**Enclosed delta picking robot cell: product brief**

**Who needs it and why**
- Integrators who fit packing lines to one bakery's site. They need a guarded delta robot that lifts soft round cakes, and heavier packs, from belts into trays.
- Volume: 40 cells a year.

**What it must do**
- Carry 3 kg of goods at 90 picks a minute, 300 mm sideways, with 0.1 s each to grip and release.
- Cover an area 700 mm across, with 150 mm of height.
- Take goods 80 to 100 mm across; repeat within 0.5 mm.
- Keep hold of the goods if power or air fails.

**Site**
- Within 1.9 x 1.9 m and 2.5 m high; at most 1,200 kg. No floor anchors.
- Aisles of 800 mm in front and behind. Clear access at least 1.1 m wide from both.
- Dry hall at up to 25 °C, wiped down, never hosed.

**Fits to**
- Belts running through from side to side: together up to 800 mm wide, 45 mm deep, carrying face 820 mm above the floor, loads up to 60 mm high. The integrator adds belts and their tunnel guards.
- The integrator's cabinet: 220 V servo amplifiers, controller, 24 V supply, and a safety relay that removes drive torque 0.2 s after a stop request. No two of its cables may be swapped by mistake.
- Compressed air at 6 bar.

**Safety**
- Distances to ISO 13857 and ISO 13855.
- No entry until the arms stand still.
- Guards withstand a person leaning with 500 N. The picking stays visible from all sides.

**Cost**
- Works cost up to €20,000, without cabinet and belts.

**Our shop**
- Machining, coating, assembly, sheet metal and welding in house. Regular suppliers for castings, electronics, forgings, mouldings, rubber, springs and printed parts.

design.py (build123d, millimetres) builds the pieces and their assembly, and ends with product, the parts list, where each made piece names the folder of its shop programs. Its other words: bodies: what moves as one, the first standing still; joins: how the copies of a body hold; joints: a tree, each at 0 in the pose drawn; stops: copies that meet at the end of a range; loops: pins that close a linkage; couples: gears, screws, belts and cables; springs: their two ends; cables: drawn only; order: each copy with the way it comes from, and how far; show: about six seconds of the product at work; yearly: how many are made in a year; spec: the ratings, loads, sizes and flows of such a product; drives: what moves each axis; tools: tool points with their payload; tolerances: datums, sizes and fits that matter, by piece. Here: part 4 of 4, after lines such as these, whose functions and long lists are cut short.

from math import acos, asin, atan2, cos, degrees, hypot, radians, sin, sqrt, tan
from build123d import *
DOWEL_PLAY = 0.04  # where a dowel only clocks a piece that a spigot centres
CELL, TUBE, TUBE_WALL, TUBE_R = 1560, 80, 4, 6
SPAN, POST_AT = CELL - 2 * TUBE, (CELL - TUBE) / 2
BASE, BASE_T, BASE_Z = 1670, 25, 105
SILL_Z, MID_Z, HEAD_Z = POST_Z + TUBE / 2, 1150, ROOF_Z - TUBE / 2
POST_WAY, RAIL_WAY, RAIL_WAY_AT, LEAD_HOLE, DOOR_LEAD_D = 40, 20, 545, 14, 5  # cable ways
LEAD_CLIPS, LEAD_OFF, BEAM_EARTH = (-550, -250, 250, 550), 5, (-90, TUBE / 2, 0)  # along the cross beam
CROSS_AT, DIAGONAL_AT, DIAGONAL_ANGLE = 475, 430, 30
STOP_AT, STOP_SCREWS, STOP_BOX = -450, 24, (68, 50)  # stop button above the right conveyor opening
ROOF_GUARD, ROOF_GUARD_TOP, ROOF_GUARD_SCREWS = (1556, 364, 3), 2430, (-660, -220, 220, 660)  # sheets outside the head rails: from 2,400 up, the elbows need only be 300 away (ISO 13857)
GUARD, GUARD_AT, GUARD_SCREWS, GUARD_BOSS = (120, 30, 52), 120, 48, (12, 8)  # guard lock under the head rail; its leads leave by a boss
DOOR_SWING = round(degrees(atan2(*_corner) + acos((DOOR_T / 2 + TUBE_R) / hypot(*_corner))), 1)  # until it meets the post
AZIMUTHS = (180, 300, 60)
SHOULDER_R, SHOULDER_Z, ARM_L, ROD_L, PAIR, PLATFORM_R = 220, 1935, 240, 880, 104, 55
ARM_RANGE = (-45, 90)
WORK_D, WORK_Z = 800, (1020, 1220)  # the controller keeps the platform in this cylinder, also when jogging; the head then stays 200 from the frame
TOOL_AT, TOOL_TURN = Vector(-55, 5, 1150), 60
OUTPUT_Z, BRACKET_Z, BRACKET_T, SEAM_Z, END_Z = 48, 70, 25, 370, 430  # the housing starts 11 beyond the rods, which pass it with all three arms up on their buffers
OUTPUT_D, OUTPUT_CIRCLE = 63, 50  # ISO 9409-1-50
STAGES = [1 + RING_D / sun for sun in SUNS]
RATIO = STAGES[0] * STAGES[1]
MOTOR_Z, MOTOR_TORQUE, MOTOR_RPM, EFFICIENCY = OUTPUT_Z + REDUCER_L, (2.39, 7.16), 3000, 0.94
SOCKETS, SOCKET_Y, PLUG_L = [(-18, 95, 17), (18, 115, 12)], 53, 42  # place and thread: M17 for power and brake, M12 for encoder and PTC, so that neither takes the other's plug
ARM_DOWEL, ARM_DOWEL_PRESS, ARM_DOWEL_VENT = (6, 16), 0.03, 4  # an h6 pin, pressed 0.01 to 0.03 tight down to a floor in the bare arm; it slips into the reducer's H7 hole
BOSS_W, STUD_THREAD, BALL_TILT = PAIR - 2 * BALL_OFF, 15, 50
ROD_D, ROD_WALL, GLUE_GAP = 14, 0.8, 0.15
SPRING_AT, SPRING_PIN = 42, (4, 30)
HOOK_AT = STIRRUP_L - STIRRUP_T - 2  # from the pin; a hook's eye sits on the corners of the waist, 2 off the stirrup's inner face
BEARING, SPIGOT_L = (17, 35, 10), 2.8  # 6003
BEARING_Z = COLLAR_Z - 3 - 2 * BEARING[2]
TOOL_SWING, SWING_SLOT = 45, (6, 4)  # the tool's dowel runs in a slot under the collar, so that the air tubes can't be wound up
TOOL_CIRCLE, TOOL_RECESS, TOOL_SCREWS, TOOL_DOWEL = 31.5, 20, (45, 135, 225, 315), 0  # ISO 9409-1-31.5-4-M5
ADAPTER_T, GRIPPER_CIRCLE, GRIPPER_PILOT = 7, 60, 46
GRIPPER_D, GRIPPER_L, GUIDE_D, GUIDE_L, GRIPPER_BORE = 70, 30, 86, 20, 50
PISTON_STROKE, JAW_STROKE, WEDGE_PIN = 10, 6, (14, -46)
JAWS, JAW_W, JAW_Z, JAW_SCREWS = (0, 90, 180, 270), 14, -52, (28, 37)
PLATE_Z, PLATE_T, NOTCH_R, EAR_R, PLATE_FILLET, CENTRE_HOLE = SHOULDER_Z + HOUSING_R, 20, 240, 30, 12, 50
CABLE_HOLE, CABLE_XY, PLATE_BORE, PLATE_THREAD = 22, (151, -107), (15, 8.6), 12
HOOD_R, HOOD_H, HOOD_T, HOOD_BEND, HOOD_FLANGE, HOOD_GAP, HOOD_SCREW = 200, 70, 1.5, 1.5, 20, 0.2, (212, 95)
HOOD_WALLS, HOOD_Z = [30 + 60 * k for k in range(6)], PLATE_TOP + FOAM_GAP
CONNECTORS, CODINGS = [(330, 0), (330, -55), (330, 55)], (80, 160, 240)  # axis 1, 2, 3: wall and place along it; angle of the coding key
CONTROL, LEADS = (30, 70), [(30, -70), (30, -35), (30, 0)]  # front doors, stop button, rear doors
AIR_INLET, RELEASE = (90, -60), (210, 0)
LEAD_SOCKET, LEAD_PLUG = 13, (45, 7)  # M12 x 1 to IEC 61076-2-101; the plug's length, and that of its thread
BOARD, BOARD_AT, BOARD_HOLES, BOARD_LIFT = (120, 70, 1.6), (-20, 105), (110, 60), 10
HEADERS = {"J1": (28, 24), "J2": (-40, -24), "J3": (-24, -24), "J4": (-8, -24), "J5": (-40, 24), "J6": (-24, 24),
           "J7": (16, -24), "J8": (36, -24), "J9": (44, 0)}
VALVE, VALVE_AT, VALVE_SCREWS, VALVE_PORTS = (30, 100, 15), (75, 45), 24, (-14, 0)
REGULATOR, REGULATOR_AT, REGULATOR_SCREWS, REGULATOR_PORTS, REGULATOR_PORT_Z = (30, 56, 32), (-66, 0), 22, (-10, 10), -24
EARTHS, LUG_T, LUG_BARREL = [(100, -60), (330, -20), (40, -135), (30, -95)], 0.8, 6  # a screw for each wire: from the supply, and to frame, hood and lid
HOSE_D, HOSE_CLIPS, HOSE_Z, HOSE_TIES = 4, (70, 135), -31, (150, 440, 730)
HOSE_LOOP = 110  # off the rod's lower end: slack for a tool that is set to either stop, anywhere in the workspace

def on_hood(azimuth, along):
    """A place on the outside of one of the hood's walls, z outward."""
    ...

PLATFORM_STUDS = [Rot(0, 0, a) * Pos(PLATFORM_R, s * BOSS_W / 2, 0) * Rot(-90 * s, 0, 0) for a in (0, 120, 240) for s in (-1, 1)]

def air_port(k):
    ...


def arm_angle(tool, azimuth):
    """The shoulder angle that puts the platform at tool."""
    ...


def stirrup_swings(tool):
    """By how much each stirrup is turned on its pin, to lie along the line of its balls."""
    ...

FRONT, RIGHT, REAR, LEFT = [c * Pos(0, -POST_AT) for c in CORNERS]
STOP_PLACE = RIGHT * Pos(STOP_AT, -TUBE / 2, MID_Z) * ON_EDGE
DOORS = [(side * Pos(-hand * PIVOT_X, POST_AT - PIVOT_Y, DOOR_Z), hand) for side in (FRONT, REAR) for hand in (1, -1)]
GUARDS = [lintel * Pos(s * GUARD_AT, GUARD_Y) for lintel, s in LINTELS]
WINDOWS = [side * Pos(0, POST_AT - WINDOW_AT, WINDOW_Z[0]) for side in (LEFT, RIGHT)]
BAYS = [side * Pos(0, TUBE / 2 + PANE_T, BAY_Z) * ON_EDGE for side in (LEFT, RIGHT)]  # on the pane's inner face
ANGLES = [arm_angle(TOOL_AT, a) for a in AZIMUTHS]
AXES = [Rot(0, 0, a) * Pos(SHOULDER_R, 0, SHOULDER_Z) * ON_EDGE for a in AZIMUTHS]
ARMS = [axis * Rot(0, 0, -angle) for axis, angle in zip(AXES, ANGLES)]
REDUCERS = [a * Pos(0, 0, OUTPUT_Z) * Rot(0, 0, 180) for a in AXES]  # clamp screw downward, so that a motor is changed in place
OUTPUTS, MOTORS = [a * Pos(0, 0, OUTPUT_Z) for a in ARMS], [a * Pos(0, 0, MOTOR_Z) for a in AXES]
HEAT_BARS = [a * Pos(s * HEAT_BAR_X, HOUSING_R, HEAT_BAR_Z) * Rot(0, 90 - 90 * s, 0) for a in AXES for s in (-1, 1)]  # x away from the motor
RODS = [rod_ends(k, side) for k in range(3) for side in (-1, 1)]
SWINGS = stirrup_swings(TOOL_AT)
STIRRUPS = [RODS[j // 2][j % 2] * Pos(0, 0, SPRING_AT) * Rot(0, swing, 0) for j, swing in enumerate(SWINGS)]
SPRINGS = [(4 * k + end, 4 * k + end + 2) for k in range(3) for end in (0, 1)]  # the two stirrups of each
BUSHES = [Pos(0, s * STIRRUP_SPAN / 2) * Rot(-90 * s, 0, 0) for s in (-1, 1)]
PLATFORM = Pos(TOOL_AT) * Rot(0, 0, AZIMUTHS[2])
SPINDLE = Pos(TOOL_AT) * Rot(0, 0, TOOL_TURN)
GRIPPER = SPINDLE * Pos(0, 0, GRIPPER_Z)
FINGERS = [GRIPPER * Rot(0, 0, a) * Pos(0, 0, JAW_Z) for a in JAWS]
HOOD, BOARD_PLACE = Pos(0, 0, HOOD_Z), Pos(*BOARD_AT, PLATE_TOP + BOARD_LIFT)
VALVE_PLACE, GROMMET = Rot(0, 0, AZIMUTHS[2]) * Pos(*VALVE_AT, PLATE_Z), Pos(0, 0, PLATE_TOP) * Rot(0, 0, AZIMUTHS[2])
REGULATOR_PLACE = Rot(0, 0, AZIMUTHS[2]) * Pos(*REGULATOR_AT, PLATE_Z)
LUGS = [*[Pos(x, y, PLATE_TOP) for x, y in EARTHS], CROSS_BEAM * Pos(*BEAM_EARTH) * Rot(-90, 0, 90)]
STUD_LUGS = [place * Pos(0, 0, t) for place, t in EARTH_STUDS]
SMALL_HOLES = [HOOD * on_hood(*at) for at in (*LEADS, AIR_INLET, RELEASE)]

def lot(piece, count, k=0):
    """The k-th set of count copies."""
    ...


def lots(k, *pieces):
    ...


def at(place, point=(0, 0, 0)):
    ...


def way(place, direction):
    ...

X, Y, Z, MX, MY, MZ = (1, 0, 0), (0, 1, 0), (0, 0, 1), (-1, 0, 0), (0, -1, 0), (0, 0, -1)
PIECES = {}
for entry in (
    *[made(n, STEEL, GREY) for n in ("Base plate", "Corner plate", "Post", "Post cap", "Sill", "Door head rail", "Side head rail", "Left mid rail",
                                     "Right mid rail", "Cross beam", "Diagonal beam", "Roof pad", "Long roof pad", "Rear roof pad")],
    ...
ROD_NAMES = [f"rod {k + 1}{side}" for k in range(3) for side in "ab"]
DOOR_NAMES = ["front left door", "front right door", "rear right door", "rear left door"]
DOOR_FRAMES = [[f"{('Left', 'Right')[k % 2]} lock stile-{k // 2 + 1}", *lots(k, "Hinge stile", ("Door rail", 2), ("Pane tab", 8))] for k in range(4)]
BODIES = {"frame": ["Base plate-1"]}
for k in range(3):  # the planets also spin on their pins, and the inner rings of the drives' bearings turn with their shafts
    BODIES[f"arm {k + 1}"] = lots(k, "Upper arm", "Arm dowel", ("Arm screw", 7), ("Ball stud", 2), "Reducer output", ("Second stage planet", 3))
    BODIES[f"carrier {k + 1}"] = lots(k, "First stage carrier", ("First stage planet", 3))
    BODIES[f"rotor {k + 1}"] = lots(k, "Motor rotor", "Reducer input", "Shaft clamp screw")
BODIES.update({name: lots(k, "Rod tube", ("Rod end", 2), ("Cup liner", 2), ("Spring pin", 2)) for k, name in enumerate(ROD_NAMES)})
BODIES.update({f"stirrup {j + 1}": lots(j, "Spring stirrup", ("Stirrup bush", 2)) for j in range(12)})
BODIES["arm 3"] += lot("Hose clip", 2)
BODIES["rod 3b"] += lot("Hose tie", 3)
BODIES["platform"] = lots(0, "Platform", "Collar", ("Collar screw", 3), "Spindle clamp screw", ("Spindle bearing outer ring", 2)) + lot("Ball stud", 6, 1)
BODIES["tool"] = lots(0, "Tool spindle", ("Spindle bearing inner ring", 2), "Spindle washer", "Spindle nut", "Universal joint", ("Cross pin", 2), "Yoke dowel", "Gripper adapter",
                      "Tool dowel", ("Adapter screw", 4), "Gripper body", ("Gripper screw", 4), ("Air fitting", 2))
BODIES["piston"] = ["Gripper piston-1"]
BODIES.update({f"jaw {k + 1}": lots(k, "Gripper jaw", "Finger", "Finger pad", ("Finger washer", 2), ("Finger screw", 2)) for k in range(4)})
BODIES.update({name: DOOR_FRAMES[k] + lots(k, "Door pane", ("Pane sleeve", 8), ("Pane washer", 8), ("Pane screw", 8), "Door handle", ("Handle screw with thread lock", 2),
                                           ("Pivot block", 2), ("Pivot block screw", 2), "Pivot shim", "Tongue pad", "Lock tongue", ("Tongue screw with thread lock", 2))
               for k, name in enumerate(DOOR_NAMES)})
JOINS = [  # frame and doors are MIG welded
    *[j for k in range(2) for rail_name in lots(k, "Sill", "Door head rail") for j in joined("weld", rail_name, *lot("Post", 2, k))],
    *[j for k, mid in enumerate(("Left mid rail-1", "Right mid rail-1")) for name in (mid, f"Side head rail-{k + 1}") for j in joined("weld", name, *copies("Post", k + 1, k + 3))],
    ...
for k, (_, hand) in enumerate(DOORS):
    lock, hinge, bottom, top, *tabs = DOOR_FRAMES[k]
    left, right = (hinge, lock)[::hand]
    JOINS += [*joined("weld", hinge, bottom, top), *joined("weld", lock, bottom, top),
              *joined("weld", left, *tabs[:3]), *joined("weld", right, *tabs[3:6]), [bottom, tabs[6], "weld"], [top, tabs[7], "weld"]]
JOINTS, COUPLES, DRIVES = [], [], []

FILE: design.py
for k, axis in enumerate(AXES):
    n, turning = k + 1, {"type": "hinge", "on": "frame", "axis": way(axis, MZ)}
    JOINTS += [{"name": f"shoulder {n}", **turning, "moves": f"arm {n}", "at": at(axis, (0, 0, OUTPUT_Z + 25)), "range": [round(a - ANGLES[k], 1) for a in ARM_RANGE]},
               {"name": f"carrier {n}", **turning, "moves": f"carrier {n}", "at": at(REDUCERS[k], (0, 0, 73))},
               {"name": f"rotor {n}", **turning, "moves": f"rotor {n}", "at": at(MOTORS[k], (0, 0, 9))}]
    COUPLES += [{"follows": f"carrier {n}", "drive": f"shoulder {n}", "ratio": STAGES[1], "between": lots(k, "First stage carrier", "Reducer output"), "unit": True},
                {"follows": f"rotor {n}", "drive": f"carrier {n}", "ratio": STAGES[0], "between": lots(k, "Reducer input", "First stage carrier"), "unit": True}]
    DRIVES += [{"joint": f"shoulder {n}", "by": lots(k, "Motor stator", "Motor rotor"), "rated": int(MOTOR_TORQUE[0] * RATIO * EFFICIENCY),
                "peak": int(MOTOR_TORQUE[1] * RATIO * EFFICIENCY), "speed": int(6 * MOTOR_RPM / RATIO), "brake": True}]
JOINTS += [{"name": f"elbow {name[4:]}", "type": "ball", "on": f"arm {name[4]}", "moves": name, "at": at(upper), "axis": way(upper, Z)} for name, (upper, _) in zip(ROD_NAMES, RODS)]
JOINTS += [{"name": "wrist", "type": "ball", "on": ROD_NAMES[0], "moves": "platform", "at": at(RODS[0][1]), "axis": Z},
           {"name": "tool turn", "type": "hinge", "on": "platform", "moves": "tool", "at": at(SPINDLE, (0, 0, BEARING_Z + BEARING[2])), "axis": Z,
            "range": [-TOOL_SWING, TOOL_SWING], "holds_by": ["Spindle clamp screw-1", "Tool spindle-1"]},  # set by hand, to line the fingers up with the trays
           *[{"name": f"stirrup {j + 1}", "type": "hinge", "on": ROD_NAMES[j // 2], "moves": f"stirrup {j + 1}", "at": at(place), "axis": way(place, Y),
              "range": [round(s * BALL_TILT - swing, 1) for s in (-1, 1)]} for j, (place, swing) in enumerate(zip(STIRRUPS, SWINGS))],
           {"name": "grip", "type": "slide", "on": "tool", "moves": "piston", "at": at(GRIPPER, (0, 0, -21)), "axis": Z, "range": [0, PISTON_STROKE]},
           *[{"name": f"jaw {k + 1}", "type": "slide", "on": "tool", "moves": f"jaw {k + 1}", "at": at(f, (33, 0, 8)), "axis": way(f, MX), "range": [0, JAW_STROKE]} for k, f in enumerate(FINGERS)],
           *[{"name": name, "type": "hinge", "on": "frame", "moves": name, "at": at(door, (0, 0, 4)), "axis": [0, 0, -hand], "range": [0, DOOR_SWING]} for name, (door, hand) in zip(DOOR_NAMES, DOORS)]]
DRIVES += [{"joint": "grip", "by": ["Gripper body-1", "Gripper piston-1"], "rated": 1000, "peak": 1100, "speed": 100}]  # at 6 bar; the regulator is locked at 1.5 bar for 3 kg (105 N a finger), at 0.3 for cakes
LOOPS = [*[{"type": "ball", "between": [name, "platform"], "at": at(lower), "axis": way(lower, Z)} for name, (_, lower) in zip(ROD_NAMES[1:], RODS[1:])],
         *[{"type": "slot", "between": [f"jaw {k + 1}", "piston"], "at": at(f, (WEDGE_PIN[0], 0, WEDGE_PIN[1] - JAW_Z)), "axis": way(f, Y),
            "along": way(f, (JAW_STROKE, 0, PISTON_STROKE))} for k, f in enumerate(FINGERS)]]
# Each door shuts against the stops on sill and head rail. Its guard lock holds it with 500 N until the arms stand still, and with 40 N when it is unlocked.
STOPS = [stop for k, (name, post) in enumerate(zip(DOOR_NAMES, (1, 2, 4, 3))) for stop in (
    {"joint": name, "at": 0, "between": [DOOR_FRAMES[k][0], f"Door stop-{2 * (k // 2) + 1}"]},
    {"joint": name, "at": DOOR_SWING, "between": [f"Door rail-{2 * k + 1}", f"Post-{post}"]})]
STOPS += [{"joint": "tool turn", "at": s * TOOL_SWING, "between": ["Tool dowel-1", "Collar-1"]} for s in (-1, 1)]


# ---- Order of assembly. Ball studs, the spindle nut and all screws on drives and moving links are set with medium thread lock.
def put(names, side=Z, travel=100, place=Pos(), **more):
    return {"put": [names] if isinstance(names, str) else names, "from": way(place, side), "travel": travel, **more}


def group(name, first, *steps):
    return {"group": name, "steps": [{"put": [first] if isinstance(first, str) else first}, *steps]}


def end_frame(k):
    return group(f"end frame {k + 1}", f"Post-{2 * k + 1}", put(lots(k, "Sill", "Door head rail"), X), put(f"Post-{2 * k + 2}", X))


def drive_steps(k):
    n, axis = k + 1, AXES[k]
    reducer = lots(k, "Reducer housing", ("Output bearing", 2), "Output seal", "Input bearing", "Reducer output", ("Second stage planet", 3),
                   "First stage carrier", ("First stage planet", 3), "Reducer input")
    motor = lots(k, "Motor frame", "Motor stator", "Motor rotor", "Motor front bearing", "Motor rear bearing", "Motor brake", "Motor encoder")
    arm = group(f"upper arm {n}", f"Upper arm-{n}", put(f"Arm dowel-{n}", Z, 40, axis), put(f"Ball stud-{2 * k + 1}", Z, 40, axis), put(f"Ball stud-{2 * k + 2}", MZ, 40, axis),
                *[put(lot("Hose clip", 2), MZ, 50, axis)] * (k == 2))
    return [group(f"drive {n}", f"Drive bracket-{n}", put(lot("Bracket dowel", 2, k), Z, 30), put(f"Stop pin-{n}", MZ, 40, axis), put(f"Stop pin washer-{n}", Z, 40, axis),
                  put(f"Stop pin screw-{n}", Z, 40, axis), put(f"Stop buffer-{n}", MZ, 40, axis), put(reducer, Z, 80, axis),
                  put(lot("Reducer screw", 8, k), Z, 130, axis), put(f"Motor O-ring-{n}", Z, 20, axis), put(motor, Z, 60, axis), put(lot("Motor screw", 4, k), Z, 180, axis),
                  put(f"Shaft clamp screw-{n}", MY, 100, axis),
                  {"put": lots(k, "Motor plug", "Encoder plug"), "path": [way(axis, (0, 0, -12)), way(axis, (0, 80, 0))]},
                  arm, put(f"@upper arm {n}", MZ, 60, axis), put(lot("Arm screw", 7, k), MZ, 90, axis)),
            put(f"@drive {n}", MZ, 200), put(lot("Bracket screw", 4, k), Z, 50),
            *[step for j in (2 * k + 1, 2 * k + 2) for step in (group(f"heat bar {j}", f"Heat bar-{j}", put(f"Thermal pad-{j}", MX, 20, HEAT_BARS[j - 1])),
                                                                {"put": [f"@heat bar {j}"], "path": [way(HEAT_BARS[j - 1], (10, 0, 0)), [0, 0, -200]]})],
            put(lot("Heat bar screw", 4, k), Z, 50)]


def cover_steps(k):
    return [put(f"Cover gasket-{k + 1}", MZ, 200), put(lot("Gasket spacer", 8, k), MZ, 200), put(f"Drive cover-{k + 1}", MZ, 200), put(lot("Cover screw", 6, k), MZ, 200),
            put(f"End cap-{k + 1}", Z, 80, AXES[k]), put(lot("End cap screw", 2, k), MZ, 200)]


def hood_steps():
    parts = [*zip([f"Axis {k} connector-1" for k in (1, 2, 3)], lot("Connector nut", 3), CONNECTORS), ("Control connector-1", "Control connector nut-1", CONTROL),
             *zip(["Door socket-1", "Stop socket-1", "Door socket-2", "Air bulkhead-1", "Brake release button-1"], lot("Panel nut", 5), (*LEADS, AIR_INLET, RELEASE))]
    spacers = lot("Hood spacer", 18)
    earths = [[put(f"Earth stud-{k + 1}", MZ, 20, place), *[put(name, Z, 20, place) for name in (f"Earth lug-{len(LUGS) + k + 1}", f"Earth nut-{k + 1}")]] for k, place in enumerate(STUD_LUGS)]
    return [put("Hood gasket-1", Z, 60), put(spacers[:12], Z, 60),
            group("hood", "Junction hood-1", put(lot("Lid nut", 6), MZ, 80), *earths[0],
                  *[step for part, nut, hole in parts for step in (put(part, Z, 60, on_hood(*hole)), {"put": [nut], "path": [way(on_hood(*hole), (0, 0, -25)), [0, 0, -80]]})]),
            put("@hood", Z, 150), put(lot("Hood screw", 12), Z, 120),
            put("Lid gasket-1", Z, 60), put(spacers[12:], Z, 60), group("lid", "Hood lid-1", *earths[1]), put("@lid", Z, 60), put(lot("Lid screw", 6), Z, 60)]


def stirrup_steps(j):
    bushes = [{"put": [name], "path": [way(STIRRUPS[j] * place, (0, 0, -5)), way(STIRRUPS[j], (20, 0, 0))]} for name, place in zip(lot("Stirrup bush", 2, j), BUSHES)]
    return [group(f"stirrup {j + 1}", f"Spring stirrup-{j + 1}", *bushes), put(f"@stirrup {j + 1}", MX, 40, STIRRUPS[j]), put(f"Spring pin-{j + 1}", Y, 40, STIRRUPS[j])]


def rod_group(k):
    steps = [put(f"Rod end-{2 * k + 1 + j}", MZ, 60, end) for j, end in enumerate(RODS[k])]
    steps += [put(lot("Cup liner", 2, k), MX, 30, RODS[k][0]), *stirrup_steps(2 * k), *stirrup_steps(2 * k + 1)]
    return group(ROD_NAMES[k], f"Rod tube-{k + 1}", *steps)


def door_steps(k):
    (door, hand), name = DOORS[k], DOOR_NAMES[k]
    lock, hinge, bottom, top, *tabs = DOOR_FRAMES[k]
    pivots = [step for j, side in ((2 * k + 1, MZ), (2 * k + 2, Z)) for step in (
        group(f"pivot {j}", f"Pivot plate-{j}", put(f"Pivot pin-{j}", [-v for v in side], 20), put(f"Pivot pin screw-{j}", side, 30)), put(f"@pivot {j}", side, 30))]
    return [group(name, hinge, put([bottom, top], (hand, 0, 0), 50, door), put(lock, (hand, 0, 0), 80, door), put([*tabs, f"Tongue pad-{k + 1}"], Y, 40, door),
                  put(f"Pivot block-{2 * k + 1}", MZ), put(f"Pivot block-{2 * k + 2}", Z), put(lot("Pivot block screw", 2, k), MY, 30, door),
                  put(f"Door pane-{k + 1}", MY, 40, door), *[put(lot(f"Pane {part}", 8, k), MY, 40, door) for part in ("sleeve", "washer", "screw")], put(f"Door handle-{k + 1}", MY, 40, door),
                  put(lot("Handle screw with thread lock", 2, k), Y, 60, door), put(f"Lock tongue-{k + 1}", Y, 40, door), put(lot("Tongue screw with thread lock", 2, k), Y, 40, door),
                  put(f"Pivot shim-{k + 1}", Z, 20), *pivots),
            put(f"@{name}", MY, 200, door),
            *[{"put": lot("Pivot plate screw", 4, 2 * k + j), "path": [[0, 0, rise], way(door, (0, 100, 0))]} for j, rise in ((0, 20), (1, -20))]]


def window_steps(k):
    w = WINDOWS[k]
    lined = [group(f"window {n.lower()} {j}", f"Window {n.lower()}-{j}", put(f"{n} glazing channel-{j}", side, 30, w))
             for n, sides in (("Rail", (Z, MZ)), ("Jamb", (X, MX))) for j, side in zip((2 * k + 1, 2 * k + 2), sides)]
    return [{"group": f"window {k + 1}", "steps": [
                *lined, {"put": [f"@window rail {2 * k + 1}"]}, *[put(f"@window jamb {2 * k + j}") for j in (1, 2)], put(lot("Window corner screw", 2, 2 * k), MZ),
                put(f"Window pane-{k + 1}", Z, 800), put(f"@window rail {2 * k + 2}"), put(lot("Window corner screw", 2, 2 * k + 1)), put(f"Window facia-{k + 1}", MY, 40, w)]},
            put(f"@window {k + 1}", MY, 150, w), put(lot("Window washer", 2, k), MY, 100, w),
            *[{"put": lot("Window screw", 2, 2 * k + j), "path": [[0, 0, rise], way(w, (0, 150, 0)), [0, 0, -750], way(w, (0, -400, 0))]} for j, rise in ((0, 80), (1, -400))]]


def bay_steps(k):
    bay, n = BAYS[k], k + 1
    sleeves, washers, port_washers = lot("Bay sleeve", 10, k), lot("Bay washer", 10, k), lot("Port washer", 12, k)
    return [group(f"bay guard {n}", f"Bay pane-{n}",
                  *[put(names, Z, 40, bay) for names in (lot("Port sleeve", 6, k), f"Port cover-{n}", port_washers[:6], lot("Port screw", 6, k))],
                  *[put(names, MZ, 40, bay) for names in (port_washers[6:], lot("Port nut", 6, k), lot("Bay cleat", 2, k))],
                  *[put(names, Z, 40, bay) for names in (sleeves[8:], washers[8:], lot("Bay screw", 2, k))]),
            {"put": [f"@bay guard {n}"], "path": [way(bay, (0, 0, -60)), [0, 0, 150], [0, -1600, 0]]},
            *[put(names, MZ, 40, bay) for names in (sleeves[:8], washers[:8], lot("Bay nut", 8, k))], put(lot("Cleat screw", 4, k), Z, 40)]


def rod_on(k):
    return put(f"@{ROD_NAMES[k]}", X, 150, RODS[k][0])


ORDER = [
    {"put": ["Base plate-1"]},
    *[step for k in range(4) for step in (group(f"foot {k + 1}", lots(k, "Foot pad", "Foot stem"), put(f"Foot lock nut-{k + 1}", Z, 140)), put(f"@foot {k + 1}", MZ, 130))],
    group("weldment", "Left mid rail-1", end_frame(0), put("@end frame 1", MY), put([*lot("Side head rail", 2), "Right mid rail-1", "Cross beam-1"], Y),
          end_frame(1), put("@end frame 2", Y), put(lot("Diagonal beam", 2), Z, 120), put(lot("Corner plate", 4), MZ, 40),
          put([*lot("Post cap", 4), *lot("Roof pad", 4), "Long roof pad-1", "Rear roof pad-1"], Z, 40), *[put(lot("Bay stud", 8, k), MZ, 40, bay) for k, bay in enumerate(BAYS)]),
    put("@weldment", Z, 150), put(lot("Frame screw", 12), Z, 60),
    *[{"put": names, "path": [[aside, 0, 0], [0, 0, 150]]} for names, aside in (
        (["Window edging-1", "Window edging-3", f"Earth lug-{len(LUGS)}"], -20), ([f"Earth screw-{len(LUGS)}"], -20), (["Window edging-2", *lot("Lead clip", 4)], 20))],
    *[{"put": lot("Rail grommet", 2, k), "path": [way(side, (0, 20, 0)), [0, 0, -300], way(side, (0, -300, 0))]} for k, side in enumerate((FRONT, REAR))],
    put([f"{n} roof bar-1" for n in ("Right", "Front", "Left")], Z, 60), put(lot("Roof bar washer", 12), Z, 60), put(lot("Roof bar screw", 12), Z, 60),
    group("robot body", "Robot base-1", put(lot("Hanger", 3), Z, 30), put(lot("Lower hanger screw", 3), MZ, 60), *[s for k in range(3) for s in drive_steps(k)],
          put("Centre grommet-1", Z, 30), put(["Air valve-1", "Air regulator-1"], MZ, 200), put(lot("Valve screw", 2) + lot("Regulator screw", 2), MZ, 200),
          put(lot("Board spacer", 4), Z, 30), put("Brake board-1", Z, 30), put(lot("Board screw", 4), Z, 30), put(lot("Earth lug", len(EARTHS)), Z, 30), put(lot("Earth screw", len(EARTHS)), Z, 30),
          *hood_steps(), *[s for k in range(3) for s in cover_steps(k)]),
    {"put": ["@robot body"], "path": [[0, 0, -400], [0, -1600, 0]]}, put(lot("Hanger cap", 3), Z, 30), put(lot("Upper hanger screw", 3), Z, 100),
    {"put": ["Door plug-1", "Stop plug-1", "Door plug-2"], "path": [way(SMALL_HOLES[0], (0, 0, 20)), [0, 0, 200]]},

    group("head", "Collar-1", put(lots(0, "Spindle bearing inner ring", "Spindle bearing outer ring"), Z, 40), put(lots(1, "Spindle bearing inner ring", "Spindle bearing outer ring"), Z, 40),
          group("spindle", "Tool spindle-1", put("Tool dowel-1", MZ, 20)), put("@spindle", MZ, 120), put("Spindle washer-1", Z, 80), put("Spindle nut-1", Z, 80),
          put("Platform-1", Z, 80), put(lot("Collar screw", 3), Z, 80), put("Spindle clamp screw-1", X, 80, PLATFORM),
          put("Universal joint-1", Z, 40), put("Cross pin-1", X, 100, SPINDLE), put("Yoke dowel-1", Z, 40), put("Cross pin-2", Y, 100, SPINDLE),
          *[put(f"Ball stud-{7 + k}", Z, 40, Rot(0, 0, AZIMUTHS[0]) * s) for k, s in enumerate(PLATFORM_STUDS)],
          put("Gripper adapter-1", MZ, 30), put(lot("Adapter screw", 4), MZ, 40), put(lots(0, "Gripper body", "Gripper piston", ("Gripper jaw", 4)), MZ, 30),
          put(lot("Gripper screw", 4), MZ, 80), *[put(f"Air fitting-{k + 1}", Z, 60, GRIPPER * air_port(k)) for k in (0, 1)],
          *[s for k in range(4) for s in (group(f"finger {k + 1}", f"Finger-{k + 1}", put(f"Finger pad-{k + 1}", MX, 50, FINGERS[k])), put(f"@finger {k + 1}", MZ, 80))],
          put(lot("Finger washer", 8), MZ, 90), put(lot("Finger screw", 8), MZ, 90)),
    # The head stands on a stand, and each pair of rods is held by hand until its springs are hooked on
    rod_group(0), rod_on(0), put("@head", MX, 150, RODS[0][0]), *[s for k in range(1, 6) for s in (rod_group(k), rod_on(k))],
    *[{"put": [f"Rod spring-{n + 1}"], "path": [way(RODS[j // 2][j % 2], move) for move in ((0, 20, 0), (0, 0, 350), (500, 0, 0))]} for n, (j, _) in enumerate(SPRINGS)],
    {"put": lot("Hose tie", 3), "in_place": "tied"},
    *[s for k in range(2) for s in window_steps(k)], put(["Stop button box-1", "Emergency stop button-1"], X), put(lot("Stop box screw", 2), X),
    *[{"put": lots(k, *pieces), "path": [[0, 0, -100], way(side, (0, -200, 0))]} for k, side in enumerate((FRONT, REAR))
      for pieces in ([("Guard lock", 2)], [("Guard lock screw", 4)])],
    *[put(names, (Z, MZ)[k % 2], 60) for k in range(4) for names in (f"Door stop-{k + 1}", lot("Door stop screw", 2, k))],
    *[put(names, MY, 80, side) for k, side in enumerate((FRONT, RIGHT, REAR, LEFT)) for names in (f"Roof guard-{k + 1}", lot("Roof guard screw", 4, k))],
    *[s for k in range(2) for s in bay_steps(k)],
    *[s for k in range(4) for s in door_steps(k)],
]


# ---- Wiring. Amplifiers, controller, safety relay, mode key and 24 V supply stand in a cabinet of their own; its cables end at four connectors, each of which takes only its own plug.
# 220 V three-phase PWM, 4.3 A rated and 13 A peak, from amplifier 1, 2, 3: axis connector 1, 2, 3, then a 4 x 1.0 lead (with earth) to each motor's power plug.
# Protective earth: axis connector 1, then a 4 mm2 wire to its own screw on the robot base. From three more screws there, 4 mm2 wires go to the frame and to the studs of hood and lid;
# the lid's is long enough to lay the lid aside. All their seats are bare, and each motor has its earth in its power lead.
# 5 V, 0.1 A and serial data from the same amplifiers: the same connectors, then a shielded lead to each encoder plug.
# A pair in that lead takes the motor's PTC to its amplifier's thermistor input, which stops the robot when a winding is too hot.
# Stop loop and door loop, each two channels of 24 V and 0.05 A to an input of its own on the safety relay: the stop button (J8); the front (J7) and rear (J9) guard locks in series.
# Either loop gives a stop of category 1: the relay's instant contacts make the amplifiers brake along the path, within 0.1 s; its delayed contacts, at 0.2 s, take the torque off and cut the safe 24 V.
# With the key at "teach" the pendant's enabling switch stands in for the doors, never for the stop button.
# Guard locks, 24 V and 0.25 A each to draw their bolts: the safety relay's fused lock output, the control connector, then two cores past the board to both door sockets. It is live only on request, from 0.5 s after such a stop; without current the springs keep the doors bolted. The drives start only with all four locked.
# Safe 24 V, 2 A, through two delayed contacts of the safety relay in series: control connector, J1 of the brake board, F1. It alone feeds brakes and valve while the robot runs.
# Brakes, 24 V and 0.42 A each: the controller's brake output switches J2, J3, J4 by Q1; their leads end in the power plugs. A 24 V clamp on each lets it close quickly.
# Service 24 V, 2 A, live only with the key at "service" and the drives off: J1, F2, then the release button on J6, which frees the brakes while it is held.
# Air valve, two coils of 24 V and 0.08 A: controller outputs, Q2 (grip) and Q3 (open), J5. Without current it shuts both tubes: the jaws stand still and keep their load.
# Air, 6 bar: bulkhead union, regulator with check valve, valve, two 4 mm tubes along arm 3 and rod 3b to the gripper.
# The lead of the stop button runs inside the mid rail, a post and the head rail
def laid_along(corners, r, body="frame"):
    """Points and directions of a cable that follows straight runs, bent at radius r."""
    points = [Vector(*c) for c in corners]
    runs = [(b - a).normalized() for a, b in zip(points, points[1:])]
    out = [(points[0], runs[0])]
    for point, before, after in zip(points[1:], runs, runs[1:]):
        back = r * tan(radians(before.get_angle(after)) / 2)
        out += [(point - before * back, before), (point + after * back, after)] if back > 0.5 else [(point, after)]
    return [[body, [round(v, 2) for v in p], [round(v, 4) for v in d]] for p, d in (*out, (points[-1], runs[-1]))]


def cable(d, finish, corners):
    return {"d": d, "finish": finish, "through": laid_along(corners, 3.4 * d)}


def header(name, rise=0):
    return at(BOARD_PLACE, (*HEADERS[name], BOARD[2] + rise))


def inside(hole, depth, aside=0, rise=0):
    return at(HOOD * on_hood(*hole), (-rise, aside, -depth))


def from_motor(k, socket, spread, lane, level, shift=0):
    """From a motor's plug forward over the reducer, and up through the base to level."""
    x, z, _ = SOCKETS[socket]
    start, hole = MOTOR_Z + z - 10 - PLUG_L, (CABLE_XY[0] - SHOULDER_R + spread[0], -CABLE_XY[1] + spread[1])
    return [at(AXES[k], p) for p in ((x + shift, SOCKET_Y, start), (x + shift, SOCKET_Y, start - 16), (hole[0], lane, hole[1] + 45), (hole[0], lane, hole[1]), (hole[0], level - SHOULDER_Z, hole[1]))]


def by_roof(lead, d, *corners):
    """From the frame's tubes through the cross beam's window to a plug on the hood, and from its socket to a header of the board."""
    hole, tail, name = LEADS[lead], LEAD_SOCKET + LEAD_PLUG[0] - LEAD_PLUG[1], f"J{7 + lead}"
    return [cable(d, "grey rubber", [*corners, (CROSS_AT - 60, 25 * (lead - 1), HEAD_Z), inside(hole, -tail - 30), inside(hole, -tail)]),
            cable(d, "grey rubber", [inside(hole, 9), inside(hole, 45), header(name, HOOD_H / 2), header(name)])]


def from_lug(lug):
    return [at(lug, (x, 0, LUG_BARREL / 2)) for x in (16, 40)]


LID_SLACK = [(110, -30), (90, 30), (30, 30), (40, -30)]
_beside = CROSS_AT + TUBE / 2 + LEAD_OFF
DOOR_LEAD = [(RAIL_WAY_AT, POST_AT), (RAIL_WAY_AT, 660), (_beside, 600), (_beside, 110), (RAIL_WAY_AT, 70), (RAIL_WAY_AT, 25)]
CABLES = []
for k, hole in enumerate(CONNECTORS):
    level = HOOD_Z + HOOD_H / 2
    CABLES += [cable(7, "orange rubber", [*from_motor(k, 0, (0, -6), 56, level - 4, 2), inside(hole, 90, 0, -4), inside(hole, 18, 0, -4)]),
               cable(5, "grey rubber", [*from_motor(k, 1, (6, 4), 68, level + 5), inside(hole, 90, 0, 5), inside(hole, 18, 0, 5)]),
               cable(4, "black rubber", [*from_motor(k, 0, (-6, 4), 47, level + 20, -4), header(f"J{2 + k}", 43), header(f"J{2 + k}")])]
for k, s in ((0, -1), (2, 1)):
    right, left = (GUARDS[1], GUARDS[0]) if s < 0 else (GUARDS[2], GUARDS[3])
    boss, apart = GUARD_BOSS[1], s * (DOOR_LEAD_D + 0.2) / 2
    CABLES += [cable(DOOR_LEAD_D, "grey rubber", [at(left, (0, 0, boss)), at(left, (0, 0, 30)), at(right, (apart, 0, 30)), at(right, (apart, 0, boss))]),
               *by_roof(k, DOOR_LEAD_D, at(right, (-apart, 0, boss)), at(right, (-apart, 0, TUBE / 2)), *[(x, s * y, HEAD_Z) for x, y in DOOR_LEAD])]
CABLES += [
    *by_roof(1, 4, at(STOP_PLACE), (POST_AT, STOP_AT, MID_Z), (POST_AT, -POST_AT, MID_Z), (POST_AT, -POST_AT, HEAD_Z), (POST_AT, 0, HEAD_Z)),
    cable(4, "green-yellow rubber", [inside(CONNECTORS[0], 18, 7), inside(CONNECTORS[0], 36, 7), *from_lug(LUGS[0])[::-1]]),
    cable(4, "green-yellow rubber", [*from_lug(LUGS[1]), *from_lug(LUGS[-1])[::-1]]),
    cable(4, "green-yellow rubber", [*from_lug(LUGS[2]), *from_lug(STUD_LUGS[0])[::-1]]),
    cable(4, "green-yellow rubber", [*from_lug(LUGS[3]), *[at(HOOD, (*corner, HOOD_H - 12)) for corner in LID_SLACK], *from_lug(STUD_LUGS[1])[::-1]]),
    cable(7, "grey rubber", [inside(CONTROL, 16), inside(CONTROL, 50), header("J1", 30), header("J1")]),
    *[cable(3, "black rubber", [inside(a, tail, aside, -4), inside(a, 32, aside, -10), inside(b, 32, 2, -10), inside(b, 9, 2, -4)])
      for a, tail, aside, b in ((CONTROL, 16, -4, LEADS[2]), (LEADS[2], 9, -2, LEADS[0]))],
    cable(4, "black rubber", [inside(RELEASE, 20), inside(RELEASE, 50), header("J6", 35), header("J6")]),
    cable(4, "black rubber", [header("J5"), header("J5", 48), at(GROMMET, (0, 10, 45)), at(GROMMET, (0, 10, -65)), at(VALVE_PLACE, (-40, 85, -20)),
                              at(VALVE_PLACE, (0, 85, -8)), at(VALVE_PLACE, (0, VALVE[1] / 2, -8))]),
    cable(6, "blue plastic", [inside(AIR_INLET, 16), inside(AIR_INLET, 60), *[at(GROMMET, (0, REGULATOR_PORTS[0], z)) for z in (HOOD_H / 2, REGULATOR_PORT_Z - PLATE_T)],
                              at(REGULATOR_PLACE, (REGULATOR[0] / 2 + 6, REGULATOR_PORTS[0], REGULATOR_PORT_Z))]),
    cable(6, "blue plastic", [*[at(REGULATOR_PLACE, (REGULATOR[0] / 2 + x, REGULATOR_PORTS[1], REGULATOR_PORT_Z)) for x in (6, 18)],
                              *[at(VALVE_PLACE, (x, -10, -VALVE[2] / 2)) for x in (-60, -VALVE[0] / 2 - 6)]]),
]
for k, (port, s) in enumerate(zip(VALVE_PORTS, (-1, 1))):
    arm, rod, lane, fitting = ARMS[2], RODS[5][0], ROD_D / 2 + HOSE_D * (k + 0.6), GRIPPER * air_port(k)
    CABLES += [{"d": HOSE_D, "finish": "clear", "through": [[body, at(place, point), way(place, heading)] for body, place, point, heading in (
        ("frame", VALVE_PLACE, (VALVE[0] / 2 + 6, port, -VALVE[2] / 2), X),
        ("arm 3", arm, (0, 2 + 2.5 * s, HOSE_Z - 8), X), *[("arm 3", arm, (x, 2 + 2.5 * s, HOSE_Z), X) for x in HOSE_CLIPS],
        ("arm 3", arm, (ARM_L + 10, 50 + 2.5 * s, -PAIR / 2), X), ("rod 3b", rod, (0, 42 + 2.5 * s, SPRING_AT + 15), (0, -0.3, 1)),
        *[("rod 3b", rod, (0, lane, z), Z) for z in HOSE_TIES], ("rod 3b", rod, (0, HOSE_LOOP + 2.5 * s, ROD_L - SPRING_AT), (0, 0.5, 1)),
        ("tool", fitting, (0, 0, 24), MZ), ("tool", fitting, (0, 0, 14), MZ))]}]


def move_to(x, y, z, seconds):
    shoulders = {f"shoulder {k + 1}": round(arm_angle((x, y, z), a) - ANGLES[k], 1) for k, a in enumerate(AZIMUTHS)}
    stirrups = {f"stirrup {j + 1}": round(swing - SWINGS[j], 1) for j, swing in enumerate(stirrup_swings((x, y, z)))}  # their springs turn them
    return {"move": {**shoulders, **stirrups}, "seconds": seconds}


def pick_and_place(pick, place, high=1160, low=WORK_Z[0]):
    return [move_to(*pick, high, 0.5), move_to(*pick, low, 0.35), {"move": {"grip": PISTON_STROKE}, "seconds": 0.2}, move_to(*pick, high, 0.35),
            move_to(*place, high, 0.6), move_to(*place, low, 0.35), {"move": {"grip": 0}, "seconds": 0.2}, move_to(*place, high, 0.35)]


product = {
    "name": "Enclosed delta picking robot cell",
    "yearly": 40,
    "pieces": PIECES, "bodies": BODIES, "joins": JOINS, "joints": JOINTS, "stops": STOPS, "loops": LOOPS, "couples": COUPLES, "drives": DRIVES,
    "springs": [{"copy": f"Rod spring-{n + 1}", **{end: [f"stirrup {j + 1}", at(STIRRUPS[j], (-HOOK_AT, 0, 0))] for end, j in zip(("from", "to"), pair)}} for n, pair in enumerate(SPRINGS)],
    "tools": [{"on": "Gripper body-1", "at": at(GRIPPER, (0, 0, -GRIPPER_L - GUIDE_L)), "payload_kg": 3}],
    "tolerances": {
        "Upper arm": {"general": "ISO 2768-mK", "datums": [[20, 10, OUTPUT_Z], [OUTPUT_D / 2, 0, OUTPUT_Z + 1]],
                      "features": [{"at": [OUTPUT_CIRCLE / 2, 0, OUTPUT_Z - 5], "d": ARM_DOWEL[0] - ARM_DOWEL_PRESS, "size": "H7", "position": 0.02}]},
        "Gripper adapter": {"general": "ISO 2768-mK", "datums": [[25, 0, ADAPTER_T], [TOOL_RECESS / 2, 0, ADAPTER_T + 1]],
                            "features": [{"at": [TOOL_CIRCLE / 2, 0, ADAPTER_T - 3], "d": 5 + DOWEL_PLAY, "size": "H7", "position": 0.02}]},
        "together": [["Robot base", "Drive bracket"]]},
    "cables": CABLES, "order": ORDER,
    "show": [*pick_and_place((-100, -330), (120, 330)), *pick_and_place((340, -180), (-330, 180)), move_to(*TOOL_AT, 0.5)],
    "spec": {"size": [None, BASE, ROOF_GUARD_TOP], "volts": 220, "watts": 3000,  # the connected load of the cabinet, an estimate
             "grams": 1030000},
}
